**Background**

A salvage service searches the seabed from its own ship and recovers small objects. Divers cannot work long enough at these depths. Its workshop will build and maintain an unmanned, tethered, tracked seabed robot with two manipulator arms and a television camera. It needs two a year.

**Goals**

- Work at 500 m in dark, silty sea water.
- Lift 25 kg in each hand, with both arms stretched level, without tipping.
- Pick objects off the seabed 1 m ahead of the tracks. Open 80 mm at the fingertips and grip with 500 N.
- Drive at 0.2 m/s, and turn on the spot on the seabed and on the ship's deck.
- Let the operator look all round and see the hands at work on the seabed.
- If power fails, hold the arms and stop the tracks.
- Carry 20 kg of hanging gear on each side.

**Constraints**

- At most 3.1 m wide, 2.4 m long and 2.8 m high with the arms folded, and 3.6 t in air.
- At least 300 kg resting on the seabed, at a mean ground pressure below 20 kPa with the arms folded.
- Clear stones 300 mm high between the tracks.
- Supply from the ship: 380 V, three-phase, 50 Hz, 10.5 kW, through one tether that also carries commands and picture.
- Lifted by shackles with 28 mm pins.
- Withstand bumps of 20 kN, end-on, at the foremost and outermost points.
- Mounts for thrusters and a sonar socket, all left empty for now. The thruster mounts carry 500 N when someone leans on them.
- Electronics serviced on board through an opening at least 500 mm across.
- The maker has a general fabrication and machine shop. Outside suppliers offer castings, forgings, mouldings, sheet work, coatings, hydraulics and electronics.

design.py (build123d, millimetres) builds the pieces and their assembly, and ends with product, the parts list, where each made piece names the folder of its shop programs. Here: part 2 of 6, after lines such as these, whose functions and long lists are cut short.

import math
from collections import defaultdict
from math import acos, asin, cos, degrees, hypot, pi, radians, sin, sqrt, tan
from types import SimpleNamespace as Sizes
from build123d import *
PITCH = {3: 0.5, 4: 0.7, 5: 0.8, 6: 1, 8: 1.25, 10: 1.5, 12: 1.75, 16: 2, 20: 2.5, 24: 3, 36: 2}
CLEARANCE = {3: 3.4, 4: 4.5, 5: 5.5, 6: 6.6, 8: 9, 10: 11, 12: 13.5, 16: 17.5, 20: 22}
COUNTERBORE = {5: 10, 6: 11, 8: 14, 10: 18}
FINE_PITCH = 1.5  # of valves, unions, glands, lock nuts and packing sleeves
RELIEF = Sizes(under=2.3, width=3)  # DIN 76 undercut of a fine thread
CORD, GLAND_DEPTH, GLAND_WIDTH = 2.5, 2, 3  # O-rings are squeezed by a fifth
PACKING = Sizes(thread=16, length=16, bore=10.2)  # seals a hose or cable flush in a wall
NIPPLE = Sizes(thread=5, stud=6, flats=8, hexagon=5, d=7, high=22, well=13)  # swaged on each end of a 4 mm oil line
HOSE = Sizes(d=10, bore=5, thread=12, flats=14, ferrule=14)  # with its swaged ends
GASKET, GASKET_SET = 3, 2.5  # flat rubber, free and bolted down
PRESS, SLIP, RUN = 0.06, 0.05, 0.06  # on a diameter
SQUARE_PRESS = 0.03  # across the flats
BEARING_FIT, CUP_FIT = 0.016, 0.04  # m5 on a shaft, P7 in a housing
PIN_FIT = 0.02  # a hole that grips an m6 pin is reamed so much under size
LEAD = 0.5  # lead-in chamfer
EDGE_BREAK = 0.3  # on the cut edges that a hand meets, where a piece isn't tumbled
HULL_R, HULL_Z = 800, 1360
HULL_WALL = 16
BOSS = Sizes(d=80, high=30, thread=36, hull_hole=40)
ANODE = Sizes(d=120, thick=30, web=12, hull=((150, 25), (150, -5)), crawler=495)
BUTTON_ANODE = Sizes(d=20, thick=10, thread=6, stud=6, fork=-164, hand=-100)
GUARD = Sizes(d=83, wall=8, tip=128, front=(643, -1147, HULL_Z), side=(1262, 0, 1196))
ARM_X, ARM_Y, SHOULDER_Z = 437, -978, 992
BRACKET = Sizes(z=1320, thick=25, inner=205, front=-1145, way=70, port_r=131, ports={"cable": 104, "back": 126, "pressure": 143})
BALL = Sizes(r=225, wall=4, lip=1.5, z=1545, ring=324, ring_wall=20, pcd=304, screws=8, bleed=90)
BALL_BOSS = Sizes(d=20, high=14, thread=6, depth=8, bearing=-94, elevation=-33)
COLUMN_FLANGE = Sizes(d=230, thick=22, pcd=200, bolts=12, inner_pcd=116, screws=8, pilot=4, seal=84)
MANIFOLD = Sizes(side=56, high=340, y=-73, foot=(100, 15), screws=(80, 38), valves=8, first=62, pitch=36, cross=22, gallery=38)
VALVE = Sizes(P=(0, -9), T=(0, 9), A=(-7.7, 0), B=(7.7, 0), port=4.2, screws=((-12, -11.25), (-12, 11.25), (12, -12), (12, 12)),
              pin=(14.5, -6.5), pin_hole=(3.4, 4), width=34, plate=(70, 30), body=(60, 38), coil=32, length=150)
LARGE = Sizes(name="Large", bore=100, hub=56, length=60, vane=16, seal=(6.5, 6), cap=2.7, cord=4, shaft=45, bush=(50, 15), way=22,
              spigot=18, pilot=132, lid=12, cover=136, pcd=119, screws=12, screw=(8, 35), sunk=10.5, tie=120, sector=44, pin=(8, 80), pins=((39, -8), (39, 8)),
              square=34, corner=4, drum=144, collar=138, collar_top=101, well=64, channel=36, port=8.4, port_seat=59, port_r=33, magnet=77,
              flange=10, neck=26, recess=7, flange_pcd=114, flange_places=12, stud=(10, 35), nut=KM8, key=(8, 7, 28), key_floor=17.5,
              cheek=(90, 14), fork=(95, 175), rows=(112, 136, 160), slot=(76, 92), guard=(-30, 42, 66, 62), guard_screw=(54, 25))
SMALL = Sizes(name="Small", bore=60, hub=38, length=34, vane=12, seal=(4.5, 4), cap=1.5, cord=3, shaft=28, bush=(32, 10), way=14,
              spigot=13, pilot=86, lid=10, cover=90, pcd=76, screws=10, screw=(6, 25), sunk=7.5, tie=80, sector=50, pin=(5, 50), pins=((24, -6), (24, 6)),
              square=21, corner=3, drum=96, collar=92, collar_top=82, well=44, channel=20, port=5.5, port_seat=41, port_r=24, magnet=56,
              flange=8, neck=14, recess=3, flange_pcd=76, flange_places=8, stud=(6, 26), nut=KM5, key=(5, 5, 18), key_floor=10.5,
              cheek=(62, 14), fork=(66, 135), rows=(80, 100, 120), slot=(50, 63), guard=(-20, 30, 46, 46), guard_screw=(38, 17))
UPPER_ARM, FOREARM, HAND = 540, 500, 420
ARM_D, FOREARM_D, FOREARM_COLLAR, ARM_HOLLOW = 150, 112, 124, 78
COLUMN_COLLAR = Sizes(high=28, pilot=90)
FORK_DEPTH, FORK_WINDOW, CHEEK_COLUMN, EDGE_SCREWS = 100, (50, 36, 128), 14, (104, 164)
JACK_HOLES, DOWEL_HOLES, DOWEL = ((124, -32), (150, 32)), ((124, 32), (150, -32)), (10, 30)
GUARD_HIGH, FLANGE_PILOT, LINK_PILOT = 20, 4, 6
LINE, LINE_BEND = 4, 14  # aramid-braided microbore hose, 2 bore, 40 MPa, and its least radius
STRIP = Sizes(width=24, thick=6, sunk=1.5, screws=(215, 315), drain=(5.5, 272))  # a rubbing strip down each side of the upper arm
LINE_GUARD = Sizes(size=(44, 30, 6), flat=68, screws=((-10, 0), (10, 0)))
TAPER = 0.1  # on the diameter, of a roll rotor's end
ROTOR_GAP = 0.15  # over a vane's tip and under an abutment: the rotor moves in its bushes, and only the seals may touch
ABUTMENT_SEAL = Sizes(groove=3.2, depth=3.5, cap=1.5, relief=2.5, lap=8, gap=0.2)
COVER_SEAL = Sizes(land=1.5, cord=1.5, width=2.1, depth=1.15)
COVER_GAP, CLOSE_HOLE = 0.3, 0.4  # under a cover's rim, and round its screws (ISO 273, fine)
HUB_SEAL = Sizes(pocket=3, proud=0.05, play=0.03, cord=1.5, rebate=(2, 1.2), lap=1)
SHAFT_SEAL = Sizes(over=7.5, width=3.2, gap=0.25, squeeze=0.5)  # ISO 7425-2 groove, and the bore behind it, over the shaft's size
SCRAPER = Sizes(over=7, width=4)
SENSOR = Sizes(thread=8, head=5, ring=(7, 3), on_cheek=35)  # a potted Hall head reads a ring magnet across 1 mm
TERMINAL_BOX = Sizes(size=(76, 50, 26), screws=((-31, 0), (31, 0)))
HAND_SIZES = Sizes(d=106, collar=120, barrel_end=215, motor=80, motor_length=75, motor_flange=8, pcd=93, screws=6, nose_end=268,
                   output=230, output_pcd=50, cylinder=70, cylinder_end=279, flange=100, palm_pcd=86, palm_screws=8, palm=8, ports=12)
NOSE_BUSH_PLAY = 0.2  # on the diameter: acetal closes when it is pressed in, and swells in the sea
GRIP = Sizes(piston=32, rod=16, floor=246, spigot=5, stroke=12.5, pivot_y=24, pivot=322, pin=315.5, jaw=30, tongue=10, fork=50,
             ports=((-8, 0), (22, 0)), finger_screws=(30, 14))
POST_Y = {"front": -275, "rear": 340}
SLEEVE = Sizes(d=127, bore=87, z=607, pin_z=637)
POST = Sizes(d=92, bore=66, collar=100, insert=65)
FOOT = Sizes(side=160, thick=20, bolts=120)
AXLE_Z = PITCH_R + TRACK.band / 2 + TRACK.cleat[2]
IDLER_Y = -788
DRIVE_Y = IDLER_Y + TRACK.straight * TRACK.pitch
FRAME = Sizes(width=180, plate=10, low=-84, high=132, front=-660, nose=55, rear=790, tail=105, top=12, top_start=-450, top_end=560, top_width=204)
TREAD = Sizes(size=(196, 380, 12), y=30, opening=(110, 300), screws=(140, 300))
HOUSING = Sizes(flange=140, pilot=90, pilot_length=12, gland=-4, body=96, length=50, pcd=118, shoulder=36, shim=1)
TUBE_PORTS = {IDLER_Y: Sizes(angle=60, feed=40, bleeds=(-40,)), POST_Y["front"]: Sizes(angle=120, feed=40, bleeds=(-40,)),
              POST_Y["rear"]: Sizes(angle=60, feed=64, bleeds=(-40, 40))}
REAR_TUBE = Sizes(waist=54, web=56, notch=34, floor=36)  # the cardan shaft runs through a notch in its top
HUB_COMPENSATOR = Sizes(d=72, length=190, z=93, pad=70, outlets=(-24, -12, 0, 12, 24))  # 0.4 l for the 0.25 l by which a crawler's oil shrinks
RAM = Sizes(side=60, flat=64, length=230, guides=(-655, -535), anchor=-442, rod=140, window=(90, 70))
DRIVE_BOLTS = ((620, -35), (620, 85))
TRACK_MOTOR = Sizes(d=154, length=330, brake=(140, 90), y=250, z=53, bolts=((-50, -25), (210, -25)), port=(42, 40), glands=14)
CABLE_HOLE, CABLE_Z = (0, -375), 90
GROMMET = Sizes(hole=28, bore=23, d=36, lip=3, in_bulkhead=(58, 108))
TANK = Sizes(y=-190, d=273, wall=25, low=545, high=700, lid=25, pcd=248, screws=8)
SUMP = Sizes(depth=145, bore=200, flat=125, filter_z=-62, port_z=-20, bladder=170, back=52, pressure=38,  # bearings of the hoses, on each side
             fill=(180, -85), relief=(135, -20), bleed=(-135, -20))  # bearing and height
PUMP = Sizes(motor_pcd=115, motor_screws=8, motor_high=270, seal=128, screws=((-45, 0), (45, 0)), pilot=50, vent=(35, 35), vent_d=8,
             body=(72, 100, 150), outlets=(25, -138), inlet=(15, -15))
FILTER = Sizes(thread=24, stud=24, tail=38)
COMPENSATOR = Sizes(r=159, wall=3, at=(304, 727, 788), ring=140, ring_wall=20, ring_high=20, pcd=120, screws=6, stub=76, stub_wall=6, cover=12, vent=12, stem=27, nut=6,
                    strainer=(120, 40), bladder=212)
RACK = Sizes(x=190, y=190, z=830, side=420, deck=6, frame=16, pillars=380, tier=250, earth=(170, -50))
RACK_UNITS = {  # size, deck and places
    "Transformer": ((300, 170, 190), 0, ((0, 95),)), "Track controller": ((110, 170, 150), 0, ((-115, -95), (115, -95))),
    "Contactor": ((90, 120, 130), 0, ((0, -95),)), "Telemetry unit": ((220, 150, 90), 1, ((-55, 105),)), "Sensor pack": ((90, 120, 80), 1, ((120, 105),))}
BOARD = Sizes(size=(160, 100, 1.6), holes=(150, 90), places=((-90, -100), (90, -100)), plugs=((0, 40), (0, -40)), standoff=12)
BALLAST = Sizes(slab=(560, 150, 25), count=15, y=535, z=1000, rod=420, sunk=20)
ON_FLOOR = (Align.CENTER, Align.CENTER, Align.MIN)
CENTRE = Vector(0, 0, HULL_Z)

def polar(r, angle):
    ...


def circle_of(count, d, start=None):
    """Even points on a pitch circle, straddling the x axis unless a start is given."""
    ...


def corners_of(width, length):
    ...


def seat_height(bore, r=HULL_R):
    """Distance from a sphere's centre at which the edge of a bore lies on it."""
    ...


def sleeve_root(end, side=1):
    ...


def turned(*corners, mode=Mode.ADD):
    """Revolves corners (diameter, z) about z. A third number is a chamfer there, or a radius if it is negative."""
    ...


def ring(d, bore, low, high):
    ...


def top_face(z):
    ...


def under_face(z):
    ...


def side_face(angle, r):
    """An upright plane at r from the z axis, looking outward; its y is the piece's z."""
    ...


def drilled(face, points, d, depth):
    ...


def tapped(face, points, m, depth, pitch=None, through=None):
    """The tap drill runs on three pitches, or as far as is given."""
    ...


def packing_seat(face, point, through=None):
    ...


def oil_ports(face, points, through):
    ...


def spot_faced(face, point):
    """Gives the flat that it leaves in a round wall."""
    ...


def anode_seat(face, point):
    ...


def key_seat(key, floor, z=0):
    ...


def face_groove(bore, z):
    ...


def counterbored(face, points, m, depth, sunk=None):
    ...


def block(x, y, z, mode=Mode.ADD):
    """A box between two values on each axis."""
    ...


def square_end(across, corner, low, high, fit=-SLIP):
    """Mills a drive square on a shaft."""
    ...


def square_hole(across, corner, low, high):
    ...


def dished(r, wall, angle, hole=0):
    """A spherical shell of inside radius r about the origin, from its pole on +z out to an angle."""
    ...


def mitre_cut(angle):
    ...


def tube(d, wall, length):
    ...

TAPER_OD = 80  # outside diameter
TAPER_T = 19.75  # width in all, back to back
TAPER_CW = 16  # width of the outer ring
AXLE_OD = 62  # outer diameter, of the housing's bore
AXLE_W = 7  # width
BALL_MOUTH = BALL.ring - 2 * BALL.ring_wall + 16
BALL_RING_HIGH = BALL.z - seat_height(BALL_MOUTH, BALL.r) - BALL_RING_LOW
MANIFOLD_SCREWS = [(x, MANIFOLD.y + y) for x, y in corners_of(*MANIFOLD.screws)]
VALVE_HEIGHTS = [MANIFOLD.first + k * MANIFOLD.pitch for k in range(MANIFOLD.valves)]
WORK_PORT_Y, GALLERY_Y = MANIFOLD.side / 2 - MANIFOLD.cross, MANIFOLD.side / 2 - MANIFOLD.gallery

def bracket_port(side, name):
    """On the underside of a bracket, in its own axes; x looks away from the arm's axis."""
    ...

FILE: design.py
def shoulder_bracket(side):
    """Origin on the arm's axis. It is the floor of the shoulder sphere, so the screws' threads inside the gasket are blind.
    Both hoses and the valve cable come in through it, and stay connected when the sphere is lifted off the valves."""
    outer = GUARD.front[0] - GUARD.d / 2 * cos(asin((HULL_Z - BRACKET.z - BRACKET.thick) / (GUARD.d / 2))) - ARM_X
    inner, front, back = BRACKET.inner - ARM_X, BRACKET.front - ARM_Y, -625 - ARM_Y
    with BuildPart() as part:
        with BuildSketch() as outline:
            Polygon((inner, back), (inner, 60), (-150, front), (outer, front), (outer, back), align=None)
            fillet(outline.vertices().filter_by(lambda v: v.Y < 100 and v.X < 0), 70)
            with Locations((-ARM_X, -ARM_Y)):
                Circle(HULL_R, mode=Mode.SUBTRACT)
            Circle(BRACKET.way / 2, mode=Mode.SUBTRACT)
        extrude(amount=BRACKET.thick)
        if side < 0:
            mirror(about=Plane.YZ, mode=Mode.REPLACE)
        top = top_face(BRACKET.thick)
        tapped(under_face(0), circle_of(COLUMN_FLANGE.bolts, COLUMN_FLANGE.pcd), 10, 15)
        drilled(top, circle_of(BALL.screws, BALL.pcd), CLEARANCE[8], BRACKET.thick)
        tapped(top, MANIFOLD_SCREWS, 8, 12)
        for name in BRACKET.ports:
            packing_seat(bracket_port(side, name), (0, 0), BRACKET.thick)
    return part.part


def make_left_bracket():
    return shoulder_bracket(1)


def make_right_bracket():
    return shoulder_bracket(-1)


def make_ball_gasket():
    with BuildPart() as part:
        ring(BALL.ring, BALL.ring - 2 * BALL.ring_wall, 0, GASKET)
        drilled(top_face(GASKET), circle_of(BALL.screws, BALL.pcd), CLEARANCE[8], GASKET)
    return part.part


def make_ball_ring():
    with BuildPart() as part:
        ring(BALL.ring, BALL.ring - 2 * BALL.ring_wall, 0, BALL_RING_HIGH)
        tapped(under_face(0), circle_of(BALL.screws, BALL.pcd), 8, 16)
        at = (0, BALL_RING_HIGH / 2)
        packing_seat(spot_faced(side_face(BALL.bleed, BALL.ring / 2), at), at, BALL.ring_wall + 2)
    return part.part


def make_ball_top():
    with BuildPart() as part:  # its rim stands out over the lower half, and takes the weld
        dished(BALL.r + BALL.lip - BALL.wall, BALL.wall, 90)
        land = 2 * (BALL.r + BALL.lip - EDGE_BREAK)
        turned((land, 0), (land + 2, 0), (land + 2, 1), mode=Mode.SUBTRACT)
    return part.part


def make_ball_boss():
    b = BALL_BOSS
    with BuildPart() as part:  # for a bonding strap
        turned((0, 0), (b.d, 0), (b.d, b.high, 2), (0, b.high))
        tapped(top_face(b.high), [(0, 0)], b.thread, b.depth)
    return part.part


def make_ball_bottom():
    with BuildPart() as part:
        dished(BALL.r - BALL.wall, BALL.wall, 90, BALL_MOUTH)
    return part.part


def make_manifold():
    """Stands upright, with the valves one above the other on its +y face."""
    m, half = MANIFOLD, MANIFOLD.side / 2
    face, past = side_face(90, half), VALVE.port / 2

    def at_each_valve(*points):
        return [(x, z + y) for z in VALVE_HEIGHTS for x, y in points]

    with BuildPart() as part:
        with BuildSketch(Plane.XZ) as outline:
            Rectangle(m.side, m.high, align=(Align.CENTER, Align.MIN))
            Rectangle(*m.foot, align=(Align.CENTER, Align.MIN))
            fillet(outline.vertices().group_by(Axis.Y)[1].sort_by(Axis.X)[1:3], 5)
        extrude(outline.sketch, half, both=True)
        drilled(top_face(m.foot[1]), corners_of(*m.screws), CLEARANCE[8], m.foot[1])
        for end, y in ((top_face(m.high), GALLERY_Y), (under_face(0), -GALLERY_Y)):  # the pressure gallery is drilled from both ends, and plugged below
            tapped(end, [(0, y)], PACKING.thread, 13, FINE_PITCH, m.high / 2)
        tapped(face, at_each_valve(*VALVE.screws), 5, 12)
        drilled(face, at_each_valve(VALVE.pin), *VALVE.pin_hole)  # for the locating pin of the stack
        drilled(face, at_each_valve(VALVE.P), VALVE.port, m.gallery)
        drilled(face, at_each_valve(VALVE.T, VALVE.A, VALVE.B), VALVE.port, m.cross + past + 1)
        drilled(side_face(0, half), at_each_valve((WORK_PORT_Y, VALVE.T[1])), 3.5, half)  # the oil returns through the sphere
        for side in (-1, 1):
            oil_ports(side_face(90 - 90 * side, half), at_each_valve((side * WORK_PORT_Y, 0)), half - VALVE.B[0] + past + 1)
    return part.part


# ---------------------------------------------------------------- Power pack, compensators and rack


def make_tank():
    with BuildPart() as part:
        ring(TANK.d, TANK.d - 2 * TANK.wall, 0, TANK.high - TANK.low)
        tapped(under_face(0), circle_of(TANK.screws, TANK.pcd), 10, 20)
    return part.part


def make_tank_lid():
    with BuildPart() as part:
        ring(TANK.d - 12, PUMP.pilot, 0, TANK.lid)
        top = top_face(TANK.lid)
        face_groove(PUMP.seal, TANK.lid)  # outside all the holes under the motor
        drilled(top, circle_of(PUMP.motor_screws, PUMP.motor_pcd), CLEARANCE[8], TANK.lid)
        drilled(top, [PUMP.vent], PUMP.vent_d, TANK.lid)  # the air rises through the motor to the bleed valve on its top
        tapped(under_face(0), PUMP.screws, 8, 15)
    return part.part


def make_sump_gasket():
    with BuildPart() as part:
        ring(TANK.d, TANK.d - 2 * TANK.wall, 0, GASKET)
        drilled(top_face(GASKET), circle_of(TANK.screws, TANK.pcd), CLEARANCE[10], GASKET)
    return part.part


def sump_wall(bearing, z=SUMP.port_z):
    face = side_face(bearing - 90, TANK.d / 2)
    return face.shift_origin(face.origin + (0, 0, z))


SUMP_HOSES = [(side * bearing, SUMP.port_z) for side in (-1, 1) for bearing in (SUMP.bladder, SUMP.back, SUMP.pressure)]
SUMP_VALVES = {"Fill coupling": SUMP.fill, "Tank relief valve": SUMP.relief, "Bleed valve": SUMP.bleed}


def make_sump():
    with BuildPart() as part:
        turned((0, -SUMP.depth), (226, -SUMP.depth, -30), (226, -102), (TANK.d, -102, 3), (TANK.d, 0, 1), (SUMP.bore, 0, 1),
               (SUMP.bore, 15 - SUMP.depth, -20), (0, 15 - SUMP.depth))
        block((-TANK.d, TANK.d), (-TANK.d, -SUMP.flat), (-SUMP.depth, 0), Mode.SUBTRACT)
        drilled(top_face(0), circle_of(TANK.screws, TANK.pcd), CLEARANCE[10], 102)
        drilled(side_face(-90, SUMP.flat), [(0, SUMP.filter_z)], FILTER.thread, 30)
        for at in (*SUMP_HOSES, *SUMP_VALVES.values()):
            packing_seat(spot_faced(sump_wall(*at), (0, 0)), (0, 0), 40)
    return part.part


def strainer_place(r):
    """On a compensator's shell, in its own axes."""
    return Rot(0, 90 - COMPENSATOR.strainer[1], 0) * Pos(0, 0, r)


def make_compensator_top():
    c = COMPENSATOR
    with BuildPart() as part:
        dished(c.r - c.wall, c.wall, 90, c.vent)  # the air gets out through the crown
        drilled(strainer_place(c.r), [(0, 0)], c.vent, 2 * c.wall)  # and the sea in through the strainer
    return part.part


COMPENSATOR_MOUTH = COMPENSATOR.ring - COMPENSATOR.ring_wall


def make_compensator_bottom():
    with BuildPart() as part:
        dished(COMPENSATOR.r - COMPENSATOR.wall, COMPENSATOR.wall, 90, COMPENSATOR_MOUTH)
    return part.part


def make_compensator_ring():
    c = COMPENSATOR
    with BuildPart() as part:
        ring(c.ring, c.ring - 2 * c.ring_wall, 0, c.ring_high)
        tapped(under_face(0), circle_of(c.screws, c.pcd), 8, 12)
    return part.part


def make_compensator_cover():
    c = COMPENSATOR
    with BuildPart() as part:
        ring(c.ring, HOSE.thread, 0, c.cover)
        drilled(top_face(c.cover), circle_of(c.screws, c.pcd), CLEARANCE[8], c.cover)
    return part.part


def make_compensator_stub():
    bore = COMPENSATOR.stub - 2 * COMPENSATOR.stub_wall
    return tube(COMPENSATOR.stub, COMPENSATOR.stub_wall, (Vector(COMPENSATOR.at) - CENTRE).length - seat_height(bore) - seat_height(bore, COMPENSATOR.r))


def make_rack_frame():
    """A floor frame inside the hull. Its x runs aft from the middle of the rack, its y is up."""
    with BuildPart() as part:
        with BuildSketch():
            Rectangle(RACK.side, 300, align=(Align.CENTER, Align.MAX))
            with Locations((-RACK.y, HULL_Z - RACK.z)):
                Circle(seat_height(2 * RACK.x + RACK.frame, HULL_R - HULL_WALL - 0.2), mode=Mode.INTERSECT)
            with Locations((-90, -105), (60, -90)):
                Circle(50, mode=Mode.SUBTRACT)
        extrude(amount=RACK.frame)
        tapped(side_face(90, 0), [(x * RACK.pillars / 2, RACK.frame / 2) for x in (-1, 1)], 8, 18)
        drilled(top_face(RACK.frame), [RACK.earth], 8, RACK.frame)  # earth screw, kept bare of paint
    return part.part


def make_ballast_seat():
    """Stands aft of a rack frame. Its x runs aft from the middle of the stack, its y is up."""
    _, width, thick = BALLAST.slab
    with BuildPart() as part:
        with BuildSketch():
            Rectangle(width, 300, align=(Align.CENTER, Align.MAX))
            with Locations((-BALLAST.y, HULL_Z - BALLAST.z)):
                Circle(seat_height(2 * RACK.x + thick, HULL_R - HULL_WALL - 0.2), mode=Mode.INTERSECT)
        extrude(amount=thick)
        tapped(side_face(90, 0), [(0, thick / 2)], 12, BALLAST.sunk + 3)
    return part.part


BALLAST_RODS = [(side * RACK.x, 0) for side in (-1, 1)]


def make_ballast_slab():
    length, width, thick = BALLAST.slab
    with BuildPart() as part:
        with BuildSketch():
            RectangleRounded(length, width, 10)
        extrude(amount=thick)
        drilled(top_face(thick), BALLAST_RODS, CLEARANCE[12], thick)
    return part.part


def unit_screws(size):
    return [(0, y * (size[1] / 2 - 15)) for y in (-1, 1)]


def deck(level):
    with BuildPart() as part:
        with BuildSketch():
            RectangleRounded(RACK.side, RACK.side, 20)
            SlotOverall(120, 18 + 22 * level, mode=Mode.SUBTRACT)
        extrude(amount=RACK.deck)
        top = top_face(RACK.deck)
        drilled(top, corners_of(2 * RACK.x, RACK.pillars), CLEARANCE[8], RACK.deck)
        for size, tier, places in RACK_UNITS.values():
            if tier == level:
                drilled(top, [(x + u, y + v) for x, y in places for u, v in unit_screws(size)], CLEARANCE[8], RACK.deck)
        if level:
            drilled(top, [(x + u, y + v) for x, y in BOARD.places for u, v in corners_of(*BOARD.holes)], 3, RACK.deck)
    return part.part


def make_power_deck():
    return deck(0)


def make_control_deck():
    return deck(1)


def make_valve_board():
    with BuildPart() as part:
        Box(*BOARD.size, align=ON_FLOOR)
        drilled(top_face(BOARD.size[2]), corners_of(*BOARD.holes), 3.2, BOARD.size[2])
    return part.part


# ---------------------------------------------------------------- Vane actuators, in two sizes


def drum_width(v):
    return v.length + 2 * v.spigot


def fork_width(v):
    return drum_width(v) + 2 * (v.lid + 1)


def barrel_end(v):
    """How far a roll barrel ends above the next pitch axis."""
    return v.collar_top + v.flange + v.neck + 1 - v.recess


def port_face(v):
    """How far the face with a roll barrel's oil ports lies above its end."""
    return v.recess + drum_width(v) + 2 * v.lid


def channel_floor(v):
    """The lines cross a knuckle just over its covers."""
    return v.cover / 2 + 1


def shaft_mouth(v):
    """How far a roll rotor ends above the next pitch axis."""
    return v.collar_top - FLANGE_PILOT - v.nut.thick - 2


def taper_length(v):
    return v.neck + v.flange + FLANGE_PILOT


def key_drop(v):
    """How far the middle of the key lies under the wide end of the taper."""
    return v.recess + v.key[2] / 2


def keyway(v):
    return v.key_floor + v.key[1] + 0.3


def guard_screws(v):
    return [(v.guard_screw[0], side * v.guard_screw[1]) for side in (-1, 1)]


def flange_screws(v):
    """The two places over the hose channel stay empty."""
    return [(x, y) for x, y in circle_of(v.flange_places, v.flange_pcd, 0) if abs(y) > 1]


def roll_ports(v):
    return [polar(v.port_r, side * (v.sector / 2 + 8)) for side in (-1, 1)]


def pitch_ports(v):
    return [(0, -v.port), (0, v.port)]


def cheek_screws(v):
    return [(x, side * CHEEK_COLUMN) for x in v.rows for side in (-1, 1)]


def shaft_seats(v, face):
    """The bore round a rotor's shaft, from the chamber's end face outward: hub seal, bush, pressure seal, a close land, scraper."""
    d, length = v.bush
    floor, end = face + HUB_SEAL.pocket, face + v.spigot + v.lid
    seal, behind = floor + length, floor + length + SHAFT_SEAL.width
    groove, land, scraper = (v.shaft + over for over in (SHAFT_SEAL.over, SHAFT_SEAL.gap, SCRAPER.over))
    return [(v.hub, face), (v.hub, floor), (d, floor, 0.3), (d, seal), (groove, seal), (groove, behind), (land, behind),
            (land, end - SCRAPER.width), (scraper, end - SCRAPER.width), (scraper, end, LEAD)]


def magnet_groove(v):
    """Its least and greatest radius and height in a cover."""
    width, depth = SENSOR.ring
    return (v.magnet - width) / 2, v.lid - depth, (v.magnet + width) / 2, v.lid


def cover_groove(v):
    """Least and greatest radius and height of the groove for the O-ring in a cover's inner face."""
    inner = v.bore / 2 + COVER_SEAL.land
    return inner, -v.spigot, inner + COVER_SEAL.width, COVER_SEAL.depth - v.spigot


def cover_ring_bore(v):
    """The O-ring lies against the outer wall of its groove."""
    return round(2 * (cover_groove(v)[2] - COVER_SEAL.cord))


def cover(v):
    """z = 0 is the end of the housing. The spigot only centres the cover: its lapped face is clamped metal to metal round the very edge of the chamber,
    so that no gap leads past the vane. The O-ring lies in that face, outside the land, and meets no edge on its way in."""
    inner, floor, outer, top = magnet_groove(v)
    land, face, wall, roof = cover_groove(v)
    with BuildPart() as part:
        turned(*shaft_seats(v, face), (2 * inner, top), (2 * inner, floor), (2 * outer, floor), (2 * outer, top),
               (v.cover, top, LEAD), (v.cover, COVER_GAP, LEAD), (v.pilot - SLIP, COVER_GAP), (v.pilot - SLIP, face, LEAD),
               (2 * wall, face), (2 * wall, roof), (2 * land, roof), (2 * land, face))
        drilled(top_face(top), circle_of(v.screws, v.pcd), v.screw[0] + CLOSE_HOLE, top - face)
        drilled(top_face(top), circle_of(v.screws, v.pcd), COUNTERBORE[v.screw[0]], v.sunk)
        drilled(under_face(face), v.pins, v.pin[0] + 0.1, (v.pin[1] - v.length) / 2 + 1)
    return part.part


def chamber_frame(v, outer, inner):
    """A frame between two distances from the edge of the chamber's section."""
    with Locations(((v.bore + v.hub) / 4, 0)):
        for inset, mode in ((outer, Mode.ADD), (inner, Mode.SUBTRACT)):
            Rectangle((v.bore - v.hub) / 2 - 2 * inset, v.length - 2 * inset, mode=mode)


def abutment(v):
    """Its back falls away on each side of the seal, and leads the oil from a knuckle's ports to the chambers."""
    (x, y), land = polar(v.bore / 2 - ABUTMENT_SEAL.relief, v.sector / 2), v.port - NIPPLE.thread / 2
    with BuildPart() as part:
        with BuildSketch():
            Polygon((0, 0), (x, -y), (v.bore / 2, -land), (v.bore / 2, land), (x, y), align=None)
            Circle(v.bore / 2 - SLIP, mode=Mode.INTERSECT)
            Circle(v.hub / 2 + ROTOR_GAP, mode=Mode.SUBTRACT)
            with Locations(*v.pins):
                Circle((v.pin[0] - PIN_FIT) / 2, mode=Mode.SUBTRACT)
        extrude(amount=(v.length - SLIP) / 2, both=True)
        with BuildSketch(Plane.XZ):
            chamber_frame(v, -1, ABUTMENT_SEAL.depth)
        extrude(amount=ABUTMENT_SEAL.groove / 2, both=True, mode=Mode.SUBTRACT)
    return part.part

def abutment_seal(v):
    """Half of a PTFE band as wide as the groove round an abutment; an O-ring under it presses it on hub, bore and cover.
    The two halves slide on from the ends, and the oil presses their step-cut laps shut."""
    s, width = ABUTMENT_SEAL, ABUTMENT_SEAL.groove - SLIP
    back = seat_height(width, v.bore / 2)
    with BuildPart() as part:
        with BuildSketch(), Locations(((back + v.hub / 2) / 2, 0)):
            Rectangle(back - v.hub / 2, v.length)
            RectangleRounded(back - v.hub / 2 - 2 * s.cap, v.length - 2 * s.cap, s.depth - s.cap, mode=Mode.SUBTRACT)
        extrude(amount=width)
        block((0, v.bore), (-v.length, -s.lap / 2), (0, width), Mode.SUBTRACT)
        block((0, v.bore), (-v.length, s.lap / 2 + s.gap), (width / 2, width), Mode.SUBTRACT)
    return part.part


def laid_cord(d, corners, close):
    """A round rubber cord as it lies in a groove."""
    with BuildPart() as part:
        with BuildLine() as path:
            FilletPolyline(*corners, radius=0.6 * d, close=close)
        with BuildSketch(Plane(path.wire() @ 0, z_dir=path.wire() % 0)):
            Circle(d / 2)
        sweep(path=path.wire())
    return part.part


def abutment_ring_bore(v):
    """The O-ring is stretched a little round the floor of its groove."""
    return int((v.bore - v.hub + 2 * v.length - 8 * ABUTMENT_SEAL.depth) / pi) - 1


def make_abutment_ring(v):
    inset = (ABUTMENT_SEAL.cap + ABUTMENT_SEAL.depth) / 2
    inner, outer, end = v.hub / 2 + inset, v.bore / 2 - inset, v.length / 2 - inset
    return laid_cord(CORD, [(inner, -end), (outer, -end), (outer, end), (inner, end)], close=True)


def make_vane_cord(v):
    inset = (v.cap + v.seal[1]) / 2
    root, tip, end = v.hub / 2 - HUB_SEAL.lap, v.bore / 2 - inset, v.length / 2 - inset
    return laid_cord(v.cord, [(root, -end), (tip, -end), (tip, end), (root, end)], close=False)


def hub_seal(v):
    """It fills its pocket and is as wide as the hub, so that no way leads round the shaft from one chamber to the other.
    An O-ring in its rebate presses it on the hub. It is the thrust washer too, and keeps the vane's ends off the covers."""
    (width, depth), top = HUB_SEAL.rebate, HUB_SEAL.pocket + HUB_SEAL.proud
    with BuildPart() as part:
        turned((v.shaft + 0.5, 0), (v.hub - 2 * width, 0), (v.hub - 2 * width, depth), (v.hub, depth), (v.hub, top), (v.shaft + 0.5, top))
    return part.part


def vane(v):
    """The hub and its one vane, which points along +x."""
    with BuildSketch() as outline:
        Rectangle(v.bore, v.vane, align=(Align.MIN, Align.CENTER))
        Circle(v.bore / 2 - ROTOR_GAP, mode=Mode.INTERSECT)
        Circle(v.hub / 2)
        fillet(outline.vertices().filter_by(lambda p: 0 < p.X < v.hub / 2 and abs(p.Y) > 1), v.vane * 0.7)
    extrude(outline.sketch, v.length / 2 - HUB_SEAL.proud - HUB_SEAL.play, both=True)
    width, depth = v.seal
    block((v.bore / 2 - depth, v.bore), (-width / 2, width / 2), (-v.length / 2, v.length / 2), Mode.SUBTRACT)
    with BuildSketch(side_face(0, v.hub / 2 - HUB_SEAL.lap)) as grooves:
        with GridLocations(0, v.length, 1, 2):
            SlotOverall(2 * depth, width, rotation=90)
    extrude(grooves.sketch, v.bore, mode=Mode.SUBTRACT)


def vane_seal(v):
    """A PTFE cap as wide as the groove round the tip and both ends of a vane; it laps over the hub seals.
    A rubber cord under it, squeezed by 17 to 20%, presses it out. Its x is the vane's, its y runs along the shaft."""
    width, depth = v.seal[0] - SLIP, v.seal[1]
    tip = seat_height(width, v.bore / 2)
    with BuildPart() as part:
        with BuildSketch():
            with Locations((tip, 0)):
                Rectangle(tip - v.hub / 2 + HUB_SEAL.lap, v.length, align=(Align.MAX, Align.CENTER))
            RectangleRounded(2 * (tip - v.cap), v.length - 2 * v.cap, depth - v.cap, mode=Mode.SUBTRACT)
        extrude(amount=width)
    return part.part


def pitch_rotor(v):
    shoulder = fork_width(v) / 2
    end = shoulder + v.cheek[1] - 1
    with BuildPart() as part:
        turned((0, -end), (v.shaft - RUN, -end, 1), (v.shaft - RUN, end, 1), (0, end))
        vane(v)
        square_end(v.square, v.corner, shoulder - 0.1, end, SQUARE_PRESS)
        square_end(v.square, v.corner, -end, 0.1 - shoulder, SQUARE_PRESS)
    return part.part


def roll_rotor(v):
    """The arm below hangs on its taper, which a lock nut draws tight. The shoulder's 900 N m bend the large one with 107 MPa."""
    d, wide, top = v.shaft - RUN, -fork_width(v) / 2, drum_width(v) / 2 + v.lid + 1
    seat = wide - taper_length(v)
    narrow, end, neck = seat + RELIEF.width, seat - v.nut.thick - 2, v.nut.thread - RELIEF.under
    with BuildPart() as part:
        turned((v.way, end, 1), (v.nut.thread, end, 1), (v.nut.thread, seat), (neck, seat), (neck, narrow), (d - TAPER * (wide - narrow), narrow),
               (d, wide), (d, top, 1), (v.way, top, 1))
        vane(v)
        drilled(top_face(top), [(0, 0)], v.way, top - end)
        key_seat(v.key, v.key_floor, wide - key_drop(v))  # where the next joint's moment doesn't stress it
    return part.part


def output_flange(v):
    top, d = v.flange + v.neck, v.shaft - RUN
    with BuildPart() as part:
        turned((d - TAPER * taper_length(v), -FLANGE_PILOT), (v.well - SLIP, -FLANGE_PILOT, LEAD), (v.well - SLIP, 0), (v.collar + 2, 0, 1), (v.collar + 2, v.flange, 1),
               (v.well, v.flange), (v.well, top, LEAD), (d, top, LEAD))
        block((0, keyway(v)), (-v.key[0] / 2, v.key[0] / 2), (-FLANGE_PILOT, top), Mode.SUBTRACT)  # DIN 6885
        drilled(top_face(v.flange), flange_screws(v), CLEARANCE[v.stud[0]], v.flange)
        drilled(top_face(v.flange), [(v.magnet / 2, 0)], SENSOR.thread, v.flange)
        for side in (-1, 1) if v is LARGE else ():
            block((side * LINE_GUARD.flat, side * v.collar), (-v.collar, v.collar), (0, v.flange), Mode.SUBTRACT)
            tapped(side_face(90 - 90 * side, LINE_GUARD.flat), [(x, v.flange / 2) for x, _ in LINE_GUARD.screws], 5, 8)
    return part.part


def make_line_guard():
    """Shuts the mouth of a shoulder's channel over the lines. Origin between its screws."""
    width, high, thick = LINE_GUARD.size
    with BuildPart() as part:
        with BuildSketch():
            with Locations((0, (LARGE.flange - high) / 2)):
                RectangleRounded(width, high, 4)
        extrude(amount=thick)
        drilled(top_face(thick), LINE_GUARD.screws, CLEARANCE[5], thick)
    return part.part


def cover_threads(v, face):
    """In the face that a cover is clamped on. They straddle its y axis."""
    m, length = v.screw
    depth = length - (v.spigot + v.lid - v.sunk) + 2
    tapped(face, circle_of(v.screws, v.pcd, 90 + 180 / v.screws), m, depth, through=depth + 2 * PITCH[m])


def knuckle(v):
    """The drum of a pitch joint, axis x, with the collar that bolts to the roll joint above it.
    Its two ports lie in a well right under the hollow shaft, so that their lines run straight into them."""
    half, low, throat = drum_width(v) / 2, channel_floor(v), v.vane * 0.66
    waist = low - throat  # the collar's round runs down to here, and leaves no feather edge on the throat's corners
    with BuildPart() as part:
        with BuildSketch(Plane.YZ) as side_view:
            Circle(v.drum / 2)
            with Locations((0, low)):
                Rectangle(v.drum + 40, v.collar_top - low, align=(Align.CENTER, Align.MIN))
            fillet(side_view.vertices().filter_by(lambda p: abs(p.Y - low) < 0.01 and abs(p.X) < v.drum / 2), throat)
        extrude(amount=half, both=True)
        ring(v.collar, 0, low, v.collar_top)
        turned((v.collar, waist), (2 * v.drum, waist), (2 * v.drum, v.collar_top), (v.collar, v.collar_top), mode=Mode.SUBTRACT)
        drilled(top_face(v.collar_top), [(0, 0)], v.well, v.collar_top - low)
        block((-v.collar, v.collar), (-v.channel / 2, v.channel / 2), (low, v.collar_top), Mode.SUBTRACT)
        m, length = v.stud
        tapped(top_face(v.collar_top), flange_screws(v), m, length - v.flange - m + 2)
        with BuildSketch(top_face(v.port_seat)) as well:
            SlotCenterToCenter(2 * v.port, NIPPLE.well, rotation=90)
        extrude(well.sketch, low - v.port_seat, mode=Mode.SUBTRACT)
        oil_ports(top_face(v.port_seat), pitch_ports(v), v.port_seat)
        anode_seat(spot_faced(side_face(90, v.drum / 2), (0, 0)), (0, 0))
        drilled(side_face(0, half), [(0, 0)], v.bore, 2 * half)
        for angle in (0, 180):
            drilled(side_face(angle, half), [(0, 0)], v.pilot, v.spigot)
            cover_threads(v, side_face(angle, v.length / 2))
    return part.part


def cheek(v):
    """Origin on the pitch axis, x along the link, z = 0 on the fork."""
    width, thick = v.cheek
    with BuildPart() as part:
        with BuildSketch() as outline:
            Rectangle(v.fork[1] - 0.2, width, align=(Align.MIN, Align.CENTER))
            fillet(outline.vertices().group_by(Axis.X)[-1], 8)
            Circle(width / 2)
            with Locations((sum(v.slot) / 2, 0)):
                RectangleRounded(v.slot[1] - v.slot[0], v.channel, 5, mode=Mode.SUBTRACT)
        extrude(amount=thick)
        square_hole(v.square, v.corner, 0, thick)
        counterbored(top_face(thick), cheek_screws(v), 8, thick)
        drilled(top_face(thick), guard_screws(v), 5, thick)
        drilled(top_face(thick), [polar(v.magnet / 2, SENSOR.on_cheek)], SENSOR.thread, thick)
        if v is LARGE:
            drilled(top_face(thick), JACK_HOLES, 8, thick)
            drilled(top_face(thick), DOWEL_HOLES, DOWEL[0] + PIN_FIT, thick)
            for side in (-1, 1):  # for the clips of a tool's hose
                tapped(side_face(90 * side, width / 2), [(-side * x, thick / 2) for x in EDGE_SCREWS], 6, 10)
    return part.part


def pivot_block(v):
    """Covers the oil lines where they bend over a pitch axis."""
    back, foot, front, width = v.guard
    with BuildPart() as part:
        with BuildSketch() as outline:
            with Locations(((back + front) / 2, 0)):
                Rectangle(front - back, width)
            fillet(outline.vertices().group_by(Axis.X)[0], width / 3)
            fillet(outline.vertices().group_by(Axis.X)[-1], 5)
        extrude(amount=GUARD_HIGH)
        block((2 * back, foot), (-width, width), (0, GUARD_HIGH - 5), Mode.SUBTRACT)
        block((foot, front), (-v.channel / 2, v.channel / 2), (0, GUARD_HIGH - 5), Mode.SUBTRACT)
        drilled(top_face(GUARD_HIGH), guard_screws(v), CLEARANCE[5], GUARD_HIGH)
    return part.part


def make_large_cover():
    return cover(LARGE)


def make_small_cover():
    return cover(SMALL)


def make_large_abutment():
    return abutment(LARGE)


def make_small_abutment():
    return abutment(SMALL)


def make_large_abutment_seal():
    return abutment_seal(LARGE)


def make_small_abutment_seal():
    return abutment_seal(SMALL)


def make_large_hub_seal():
    return hub_seal(LARGE)


def make_small_hub_seal():
    return hub_seal(SMALL)


def make_large_vane_seal():
    return vane_seal(LARGE)


def make_small_vane_seal():
    return vane_seal(SMALL)


def make_large_pitch_rotor():
    return pitch_rotor(LARGE)


def make_small_pitch_rotor():
    return pitch_rotor(SMALL)


def make_large_roll_rotor():
    return roll_rotor(LARGE)


def make_small_roll_rotor():
    return roll_rotor(SMALL)


def make_large_output_flange():
    return output_flange(LARGE)


def make_small_output_flange():
    return output_flange(SMALL)


def make_large_knuckle():
    return knuckle(LARGE)


def make_small_knuckle():
    return knuckle(SMALL)


def make_large_cheek():
    return cheek(LARGE)


def make_small_cheek():
    return cheek(SMALL)


def make_large_pivot_block():
    return pivot_block(LARGE)


def make_small_pivot_block():
    return pivot_block(SMALL)


# ---------------------------------------------------------------- Links. Each hangs along -z from its own joint


def roll_barrel(v, *outside):
    """From its lower end at z = 0: the skirt, the vane chamber and the shaft's upper seats. The oil ports lie open on its top."""
    seat = v.recess + v.lid
    floor = seat + v.spigot
    roof = floor + v.length
    turned(*shaft_seats(v, roof)[::-1], (v.bore, roof), (v.bore, floor), (v.pilot, floor), (v.pilot, seat, LEAD), (v.cover + 1, seat), (v.cover + 1, 0, LEAD), *outside)
    drilled(under_face(roof), v.pins, v.pin[0] + 0.1, (v.pin[1] - v.length) / 2 + 1)
    oil_ports(top_face(port_face(v)), roll_ports(v), port_face(v) - roof)


def strip_flats(low, high, screw):
    flat = ARM_D / 2 - STRIP.sunk
    for angle, side in ((0, 1), (180, -1)):
        block((side * flat, side * ARM_D), (-ARM_D, ARM_D), (low, high), Mode.SUBTRACT)
        tapped(side_face(angle, flat), [(0, screw)], 5, 10)


def make_arm_strip():
    """Origin on the shoulder's axis, x along the link."""
    start, end = LARGE.fork[1] + 1, UPPER_ARM - barrel_end(LARGE)
    with BuildPart() as part:
        with BuildSketch(), Locations(((start + end) / 2, 0)):
            RectangleRounded(end - start, STRIP.width, 4)
        extrude(amount=STRIP.thick)
        counterbored(top_face(STRIP.thick), [(x, 0) for x in STRIP.screws], 5, STRIP.thick, STRIP.thick / 2)
    return part.part


def housing_length(v):
    return port_face(v) - LINK_PILOT


def roll_housing(v, d, *foot):
    """The end of a link. Its lines are screwed in first; then the cover's screws pass through it and draw it onto the link."""
    seat, top, pilot = v.recess + v.lid, housing_length(v), v.bore - SLIP
    with BuildPart() as part:
        roll_barrel(v, *foot, (d, top, 0.3), (pilot, top), (pilot, port_face(v), LEAD))
        drilled(top_face(top), circle_of(v.screws, v.pcd), v.screw[0] + CLOSE_HOLE, top - seat)
        if v is LARGE:
            strip_flats(0, top, UPPER_ARM - barrel_end(v) - STRIP.screws[1])
    return part.part


def make_large_roll_housing():
    return roll_housing(LARGE, ARM_D, (ARM_D, 0, 1))


def make_small_roll_housing():
    return roll_housing(SMALL, FOREARM_D, (100, 0, 1), (FOREARM_COLLAR, 16, -6), (FOREARM_COLLAR, 45, EDGE_BREAK), (FOREARM_D, 45))


def link_tube(v, length, d, room):
    """From a fork to the roll housing of size v. The bore for that housing's pilot runs on as room for its lines."""
    top, neck, end = -LARGE.fork[0], 1 - LARGE.fork[1], barrel_end(v) + housing_length(v) - length
    waist = [(ARM_D, neck), (d, neck)] if d < ARM_D else []
    turned((ARM_HOLLOW, top, 1), (ARM_D, top, 1), *waist, (d, end, 0.3), (v.bore, end, LEAD), (v.bore, end + room), (ARM_HOLLOW, end + room))
    m = v.screw[0]
    tapped(under_face(end), circle_of(v.screws, v.pcd), m, v.recess + v.sunk + v.tie - housing_length(v) + 2)
    fork_flats(LARGE)
    fork_window()


def fork_flats(v):
    """The two flats that take the cheeks. On the large size, dowels carry the joint's torque."""
    for angle, side in ((0, 1), (180, -1)):
        block((side * fork_width(v) / 2, side * ARM_D), (-ARM_D, ARM_D), (-v.fork[1], 0), Mode.SUBTRACT)
        flat = side_face(angle, fork_width(v) / 2)
        tapped(flat, [(y, -x) for x, y in cheek_screws(v)], 8, 30.5 - v.cheek[1])
        if v is LARGE:
            for d, depth in ((DOWEL[0] - PIN_FIT, 17), (DOWEL[0] - 0.3, 19)):
                drilled(flat, [(y, -x) for x, y in DOWEL_HOLES], d, depth)


def fork_window():
    width, high, z = FORK_WINDOW
    for side in (-1, 1):
        block((-ARM_D, ARM_D), (side * FORK_DEPTH / 2, side * ARM_D), (-LARGE.fork[1], 0), Mode.SUBTRACT)
    with BuildSketch(Plane.XZ) as window:
        with Locations((0, -z)):
            SlotOverall(width, high)
    extrude(window.sketch, FORK_DEPTH, both=True, mode=Mode.SUBTRACT)


COLUMN_LENGTH = BRACKET.z - COLUMN_FLANGE.thick - COLUMN_COLLAR.high - SHOULDER_Z - barrel_end(LARGE)


def make_column_flange():
    f = COLUMN_FLANGE
    with BuildPart() as part:
        turned((56, -LINK_PILOT, 1), (ARM_HOLLOW - SLIP, -LINK_PILOT, LEAD), (ARM_HOLLOW - SLIP, 0), (f.d, 0, 2), (f.d, f.thick, 1),
               (BRACKET.way - 0.5, f.thick), (BRACKET.way - 0.5, f.thick + f.pilot, 1), (BOSS.thread, f.thick + f.pilot), (BOSS.thread, 2), (56, 2))
        face_groove(f.seal, f.thick)
        drilled(top_face(f.thick), circle_of(f.bolts, f.pcd), CLEARANCE[10], f.thick)
        counterbored(top_face(f.thick), circle_of(f.screws, f.inner_pcd), 10, f.thick)
    return part.part


def make_column_collar():
    c = COLUMN_COLLAR
    with BuildPart() as part:
        turned((ARM_HOLLOW, -LINK_PILOT, 1), (c.pilot - SLIP, -LINK_PILOT, LEAD), (c.pilot - SLIP, 0), (ARM_D, 0, LEAD), (ARM_D, c.high, 1), (ARM_HOLLOW, c.high, 1))
        drilled(top_face(c.high), circle_of(COLUMN_FLANGE.screws, COLUMN_FLANGE.inner_pcd), CLEARANCE[10], c.high)
    return part.part


def make_column():
    with BuildPart() as part:
        roll_barrel(LARGE, (ARM_D, 0, 1), (ARM_D, COLUMN_LENGTH, LEAD), (COLUMN_COLLAR.pilot, COLUMN_LENGTH, LEAD), (COLUMN_COLLAR.pilot, port_face(LARGE)))
        cover_threads(LARGE, under_face(LARGE.recess + LARGE.lid + LARGE.spigot))
        tapped(top_face(COLUMN_LENGTH), circle_of(COLUMN_FLANGE.screws, COLUMN_FLANGE.inner_pcd), 10, 23)
    return part.part


def make_upper_arm():
    with BuildPart() as part:
        link_tube(LARGE, UPPER_ARM, ARM_D, 100)
        strip_flats(-UPPER_ARM, 0, -STRIP.screws[0])
        drilled(side_face(-120, ARM_D / 2), [(0, -STRIP.drain[1])], STRIP.drain[0], ARM_D / 4)  # the link drains through it
        anode_seat(side_face(90, FORK_DEPTH / 2), (0, BUTTON_ANODE.fork))
    return part.part


def make_forearm():
    with BuildPart() as part:
        link_tube(SMALL, FOREARM, FOREARM_D, 60)
        tapped(side_face(-90, FORK_DEPTH / 2), [(x, -FORK_WINDOW[2]) for x, _ in TERMINAL_BOX.screws], 5, 12)
        anode_seat(side_face(-90, FORK_DEPTH / 2), (0, BUTTON_ANODE.fork))
    return part.part


def make_terminal_box():
    length, width, high = TERMINAL_BOX.size
    with BuildPart() as part:
        with BuildSketch():
            RectangleRounded(length, width, 8)
        extrude(amount=high)
        with BuildSketch():
            RectangleRounded(length - 28, width - 10, 7)
        extrude(amount=high - 4, mode=Mode.SUBTRACT)
        counterbored(top_face(high), TERMINAL_BOX.screws, 5, high)
    return part.part


# ---------------------------------------------------------------- Hand. Most z are measured from the wrist axis


def make_hand_barrel():
    h = HAND_SIZES
    top, end = -SMALL.fork[0], -h.barrel_end
    with BuildPart() as part:
        turned((30, top, 1), (h.d, top, 3), (h.d, end, LEAD), (h.motor + 0.1, end, LEAD), (h.motor + 0.1, end + h.motor_length + 1), (30, end + h.motor_length + 1))
        fork_flats(SMALL)
        tapped(under_face(end), circle_of(h.screws, h.pcd), 6, 16)
        anode_seat(spot_faced(side_face(90, h.d / 2), (0, BUTTON_ANODE.hand)), (0, BUTTON_ANODE.hand))
    return part.part


NOSE_RING_LENGTH = HAND_SIZES.nose_end - HAND_SIZES.barrel_end - HAND_SIZES.motor_flange


def make_nose_ring():
    h, end = HAND_SIZES, -NOSE_RING_LENGTH
    with BuildPart() as part:
        turned((h.cylinder + 2, 0, LEAD), (h.d, 0, LEAD), (h.d, end + 22), (h.collar, end + 22, 2), (h.collar, end, 3),
               (h.cylinder + 8, end, LEAD), (h.cylinder + 8, end + 25), (h.cylinder + 2, end + 25))
        counterbored(under_face(end), circle_of(h.screws, h.pcd), 6, -end)
    return part.part


def make_nose_bush():
    d, bore = HAND_SIZES.cylinder + 8 + PRESS, HAND_SIZES.cylinder + NOSE_BUSH_PLAY
    with BuildPart() as part:
        turned((bore, 0, LEAD), (d, 0, LEAD), (d, 25, LEAD), (bore, 25, LEAD))
    return part.part


def make_grip_cylinder():
    h = HAND_SIZES
    back, neck, end = -h.output, -h.nose_end - 1, -h.cylinder_end
    with BuildPart() as part:
        turned((0, back), (h.cylinder - RUN, back, 1), (h.cylinder - RUN, neck), (h.flange, neck, LEAD), (h.flange, end, LEAD),
               (GRIP.piston + 2 * GLAND_DEPTH, end), (GRIP.piston + 2 * GLAND_DEPTH, end + GLAND_WIDTH), (GRIP.piston, end + GLAND_WIDTH, LEAD),
               (GRIP.piston, -GRIP.floor), (0, -GRIP.floor))
        counterbored(under_face(end), circle_of(4, h.output_pcd), 6, back - end, 9)
        drilled(under_face(end), circle_of(h.palm_screws, h.palm_pcd), 6, neck - end)
        drilled(top_face(back), GRIP.ports, 10, GLAND_DEPTH)
        drilled(top_face(back), GRIP.ports, LINE, back - end - 10)  # oil to the head side and to the rod side
        drilled(Plane((GRIP.piston / 2 - 3, 0, end + 4), z_dir=(-1, 0, -1)), [(0, 0)], 3, 13)
    return part.part


def make_grip_piston():
    stop = GRIP.spigot + GRIP.stroke - HAND_SIZES.cylinder_end
    head, end, groove = stop + 3, -GRIP.pin - 7, GRIP.piston - 2 * GLAND_DEPTH
    with BuildPart() as part:
        turned((0, head + 10), (GRIP.piston - RUN, head + 10, LEAD), (GRIP.piston - RUN, head + 3 + GLAND_WIDTH), (groove, head + 3 + GLAND_WIDTH),
               (groove, head + 3), (GRIP.piston - RUN, head + 3), (GRIP.piston - RUN, head, LEAD), (22, head), (22, stop),
               (GRIP.rod - RUN, stop), (GRIP.rod - RUN, end, 1), (0, end))
        for side in (-1, 1):
            block((side * GRIP.tongue / 2, side * GRIP.rod), (-GRIP.rod, GRIP.rod), (end, 11 - GRIP.pin), Mode.SUBTRACT)
        drilled(side_face(0, GRIP.tongue / 2), [(0, -GRIP.pin)], 6 - PIN_FIT, GRIP.tongue)
    return part.part


def make_palm():
    h = HAND_SIZES
    seat, end = -h.cylinder_end, -GRIP.pivot - 12
    root, gland = seat - h.palm, GRIP.rod + 2 * GLAND_DEPTH
    with BuildPart() as part:
        turned((GRIP.rod, seat + GRIP.spigot, LEAD), (GRIP.piston - SLIP, seat + GRIP.spigot, LEAD), (GRIP.piston - SLIP, seat), (h.flange, seat, LEAD),
               (h.flange, root, 1), (74, root), (74, end, 4), (GRIP.rod, end), (GRIP.rod, seat - GLAND_WIDTH), (gland, seat - GLAND_WIDTH), (gland, seat), (GRIP.rod, seat))
        block((-GRIP.jaw / 2 - 0.1, GRIP.jaw / 2 + 0.1), (-h.d, h.d), (end, root - 12), Mode.SUBTRACT)
        for side in (-1, 1):
            block((side * GRIP.fork / 2, side * h.d), (-h.d, h.d), (end, root), Mode.SUBTRACT)
        drilled(side_face(0, GRIP.fork / 2), [(side * GRIP.pivot_y, -GRIP.pivot) for side in (-1, 1)], 8 - PIN_FIT, GRIP.fork)
        drilled(side_face(0, GRIP.fork / 2), [(0, -GRIP.pin)], 8, GRIP.fork)  # the crosshead pin is pressed in through here, and two set screws shut it in
        drilled(top_face(seat), circle_of(h.palm_screws, h.palm_pcd), CLEARANCE[6], h.palm)
    return part.part


JAW_LEVER = (GRIP.pin - GRIP.pivot, -GRIP.pivot_y)


def make_jaw():
    """Origin on its pivot, x toward the tip, the gripping face toward -y."""
    tip, face = HAND - GRIP.pivot, -GRIP.pivot_y
    lever, toe, heel = Vector(JAW_LEVER), Vector(tip, face + 7), Vector(40, 9)
    slant = 180 + degrees(acos(-lever.X / lever.length))
    with BuildPart() as part:
        with BuildSketch() as finger:
            Polygon((0, 11), (0, -11), (30, -11), (48, face), (tip, face), toe, heel, align=None)
            fillet(finger.vertices().sort_by_distance((30, -11, 0))[0], 8)
            Circle(11)
            with Locations(*[(tip - 8 - 11 * k, face - 3) for k in range(4)]):
                Circle(4.5, mode=Mode.SUBTRACT)
        extrude(amount=GRIP.jaw / 2, both=True)
        with BuildSketch(top_face(GRIP.jaw / 2)) as arm:
            with Locations(lever * 0.52):
                SlotCenterToCenter(lever.length, 15, rotation=slant)
            Circle(11)
            Polygon((0, 0), (0, -11), (25, -11), (25, 0), align=None)
            fillet(arm.vertices().filter_by(lambda p: -12 < p.Y < -4 and abs(p.X) < 12 and abs(p.X) > 1), 4.5)
            with Locations(lever * 0.99):
                SlotCenterToCenter(2.5, 6.1, rotation=slant, mode=Mode.SUBTRACT)
        extrude(amount=-(GRIP.jaw - GRIP.tongue) / 2 + 0.2)
        drilled(top_face(GRIP.jaw / 2), [(0, 0)], 8.05, GRIP.jaw)
        back = Plane((heel + toe) / 2, x_dir=toe - heel, z_dir=(toe - heel).rotate(Axis.Z, 90))
        tapped(back, corners_of(*GRIP.finger_screws), 4, 5)  # for a bolt-on finger or scoop
    return part.part


# ---------------------------------------------------------------- Legs and crawlers

FRAME_TOP = AXLE_Z + FRAME.high + FRAME.top
FRAME_INSIDE = FRAME.width - 2 * FRAME.plate
AXLE_SHOULDER = FRAME.width / 2 + HOUSING.shoulder - TAPER_T


def sleeve(end):
    root = sleeve_root(end)
    with BuildPart() as part:
        ring(SLEEVE.d, SLEEVE.bore, -SLEEVE.d, root.length)
        mitre_cut(root.mitre)
        drilled(side_face(90, SLEEVE.d / 2), [(0, root.length - SLEEVE.pin_z + SLEEVE.z)], 16, SLEEVE.d)
    return part.part


def make_front_sleeve():
    return sleeve("front")


def make_rear_sleeve():
    return sleeve("rear")


def post(collar_high):
    """z = 0 is the shoulder that the sleeve stands on."""
    end = FRAME_TOP + FOOT.thick - SLEEVE.z
    with BuildPart() as part:
        turned((POST.bore, end), (POST.d, end, 1), (POST.d, -collar_high - 4), (POST.collar, -collar_high), (POST.collar, 0, LEAD),
               (SLEEVE.bore - 0.6, 0), (SLEEVE.bore - 0.6, POST.insert, 2), (POST.bore, POST.insert))
        drilled(side_face(90, POST.d / 2), [(0, SLEEVE.pin_z - SLEEVE.z)], 16.2, POST.d)
    return part.part


def make_front_post():
    return post(24)


def make_rear_post():
    return post(4)


def make_foot():
    with BuildPart() as part:
        with BuildSketch():
            RectangleRounded(FOOT.side, FOOT.side, 20)
            Circle(15, mode=Mode.SUBTRACT)  # the post floods and drains through it
        extrude(amount=FOOT.thick)
        drilled(top_face(FOOT.thick), corners_of(FOOT.bolts, FOOT.bolts), CLEARANCE[12], FOOT.thick)
    return part.part


def make_towing_lug():
    with BuildPart() as part:
        with BuildSketch() as outline:
            Polygon((-80, 0), (80, 0), (80, 48), (45, 96), (-45, 96), (-80, 48), align=None)
            fillet(outline.vertices().group_by(Axis.Y)[-1], 35)
            with Locations((-27, 64), (27, 64)):
                Circle(17, mode=Mode.SUBTRACT)
        extrude(amount=FRAME.top)
    return part.part


def make_side_plate():
    """Its x runs aft as the robot's y does, its y is up from the axles."""
    with BuildPart() as part:
        with BuildSketch() as outline:
            Polygon((FRAME.front, FRAME.low), (FRAME.rear, FRAME.low), (FRAME.rear, FRAME.tail), (FRAME.top_end, FRAME.high),
                    (FRAME.top_start, FRAME.high), (FRAME.front, FRAME.nose), align=None)
            with Locations((FRAME.rear, 0)):  # the drive's bosses slide in from behind, and the tracks pull them home
                SlotCenterToCenter(2 * (FRAME.rear - DRIVE_Y), HOUSING.flange + 0.6, mode=Mode.SUBTRACT)
            fillet(outline.vertices().group_by(Axis.X)[-1], 5)
            with Locations((RAM.anchor + FRAME.top / 2, 0)):
                RectangleRounded(*RAM.window, 15, mode=Mode.SUBTRACT)  # for a spanner on the tensioner's nuts
        extrude(amount=FRAME.plate)
        top = top_face(FRAME.plate)
        drilled(top, [(y, 0) for y in POST_Y.values()], HOUSING.flange + 0.4, FRAME.plate)
        drilled(top, [*DRIVE_BOLTS, *TRACK_MOTOR.bolts], CLEARANCE[12], FRAME.plate)
    return part.part


def make_top_plate():
    with BuildPart() as part:
        with BuildSketch():
            with Locations((0, (FRAME.top_start + FRAME.top_end) / 2)):
                RectangleRounded(FRAME.top_width, FRAME.top_end - FRAME.top_start, 10)
            with Locations((0, TREAD.y)):
                RectangleRounded(*TREAD.opening, 30, mode=Mode.SUBTRACT)
            with Locations(CABLE_HOLE):
                Circle(GROMMET.hole / 2, mode=Mode.SUBTRACT)
        extrude(amount=FRAME.top)
        top = top_face(FRAME.top)
        drilled(top, [(u, y + w) for y in POST_Y.values() for u, w in corners_of(FOOT.bolts, FOOT.bolts)], 12, FRAME.top)
        drilled(top, [(0, y) for y in POST_Y.values()], 30, FRAME.top)
        drilled(top, [(0, ANODE.crawler)], 12, FRAME.top)
        drilled(top, [(u, TREAD.y + w) for u, w in corners_of(*TREAD.screws)], 8, FRAME.top)
    return part.part


def make_tread_plate():
    width, length, thick = TREAD.size
    with BuildPart() as part:
        with BuildSketch():
            RectangleRounded(width, length, 12)
            with GridLocations(36, 96, 3, 3):
                SlotOverall(70, 14, rotation=90, mode=Mode.SUBTRACT)
        extrude(amount=thick)
        drilled(top_face(thick), corners_of(*TREAD.screws), CLEARANCE[8], thick)
    return part.part


def bulkhead_plate(high):
    block((-FRAME_INSIDE / 2, FRAME_INSIDE / 2), (FRAME.low, high), (0, FRAME.top))


def make_ram_guide():
    with BuildPart() as part:
        bulkhead_plate(FRAME.nose)
        Box(RAM.side + 0.6, RAM.side + 0.6, 4 * FRAME.plate, mode=Mode.SUBTRACT)
    return part.part


def make_bulkhead():
    with BuildPart() as part:
        bulkhead_plate(FRAME.high)
        drilled(top_face(FRAME.top), [(0, 0), (0, HUB_COMPENSATOR.z)], CLEARANCE[20], FRAME.top)
        drilled(top_face(FRAME.top), [GROMMET.in_bulkhead], GROMMET.hole, FRAME.top)
    return part.part


def make_ram():
    with BuildPart() as part:
        Box(RAM.side, RAM.side, RAM.length, align=ON_FLOOR)
        tapped(top_face(RAM.length), [(0, 0)], 20, 40)
    return part.part

def hub_tube(y):
    """Its x runs aft, its y is up."""
    half, wall, ports = FRAME.width / 2, (HOUSING.flange - HOUSING.pilot) / 2, TUBE_PORTS[y]
    turned((HOUSING.pilot, -half, 1.5), (HOUSING.flange, -half, 1), (HOUSING.flange, half, 1), (HOUSING.pilot, half, 1.5))
    for face in (top_face(half), under_face(-half)):
        tapped(face, circle_of(4, HOUSING.pcd), 10, 14)
    face, feed = side_face(ports.angle, HOUSING.flange / 2), (0, ports.feed)
    for z in ports.bleeds:
        packing_seat(spot_faced(face, (0, z)), (0, z), wall + 2)
    oil_ports(spot_faced(face, feed), [feed], wall + 2)


def make_axle_tube():
    with BuildPart() as part:
        hub_tube(POST_Y["front"])
    return part.part


def make_rear_axle_tube():
    t = REAR_TUBE
    with BuildPart() as part:
        hub_tube(POST_Y["rear"])
        ring(HOUSING.pilot, t.waist, -t.web / 2, t.web / 2)
        block((-HOUSING.flange, HOUSING.flange), (t.floor, HOUSING.flange), (-t.notch / 2, t.notch / 2), Mode.SUBTRACT)
    return part.part


def make_idler_tube():
    with BuildPart() as part:
        hub_tube(IDLER_Y)
        block((RAM.flat, HOUSING.flange), (-FRAME.width, FRAME.width), (-42, 42), Mode.SUBTRACT)
    return part.part


def make_bearing_housing():
    h = HOUSING
    pilot, gland, cup, seat = h.pilot - 0.03, h.pilot - 2 * GLAND_DEPTH, TAPER_OD - CUP_FIT, h.shoulder - TAPER_CW
    with BuildPart() as part:
        turned((TAPER_OD + 1, -h.pilot_length, LEAD), (pilot, -h.pilot_length, 1), (pilot, h.gland - GLAND_WIDTH), (gland, h.gland - GLAND_WIDTH), (gland, h.gland),
               (pilot, h.gland), (pilot, h.shim), (h.flange, h.shim, LEAD), (h.flange, 10, 1), (h.body, 10, -1), (h.body, h.length, 2),
               (AXLE_OD, h.length, LEAD), (AXLE_OD, h.length - AXLE_W), (56, h.length - AXLE_W), (56, h.shoulder + 4), (70, h.shoulder + 4), (70, h.shoulder),
               (cup, h.shoulder), (cup, seat), (TAPER_OD + 1, seat - 2))
        drilled(top_face(10), circle_of(4, h.pcd), CLEARANCE[10], 10)
    return part.part


def make_housing_shim():
    with BuildPart() as part:  # picked or lapped to leave the taper bearings 0.05 of end float
        ring(HOUSING.flange - 1, HOUSING.pilot + 0.4, 0, HOUSING.shim)
        drilled(top_face(HOUSING.shim), circle_of(4, HOUSING.pcd), CLEARANCE[10], HOUSING.shim)
    return part.part
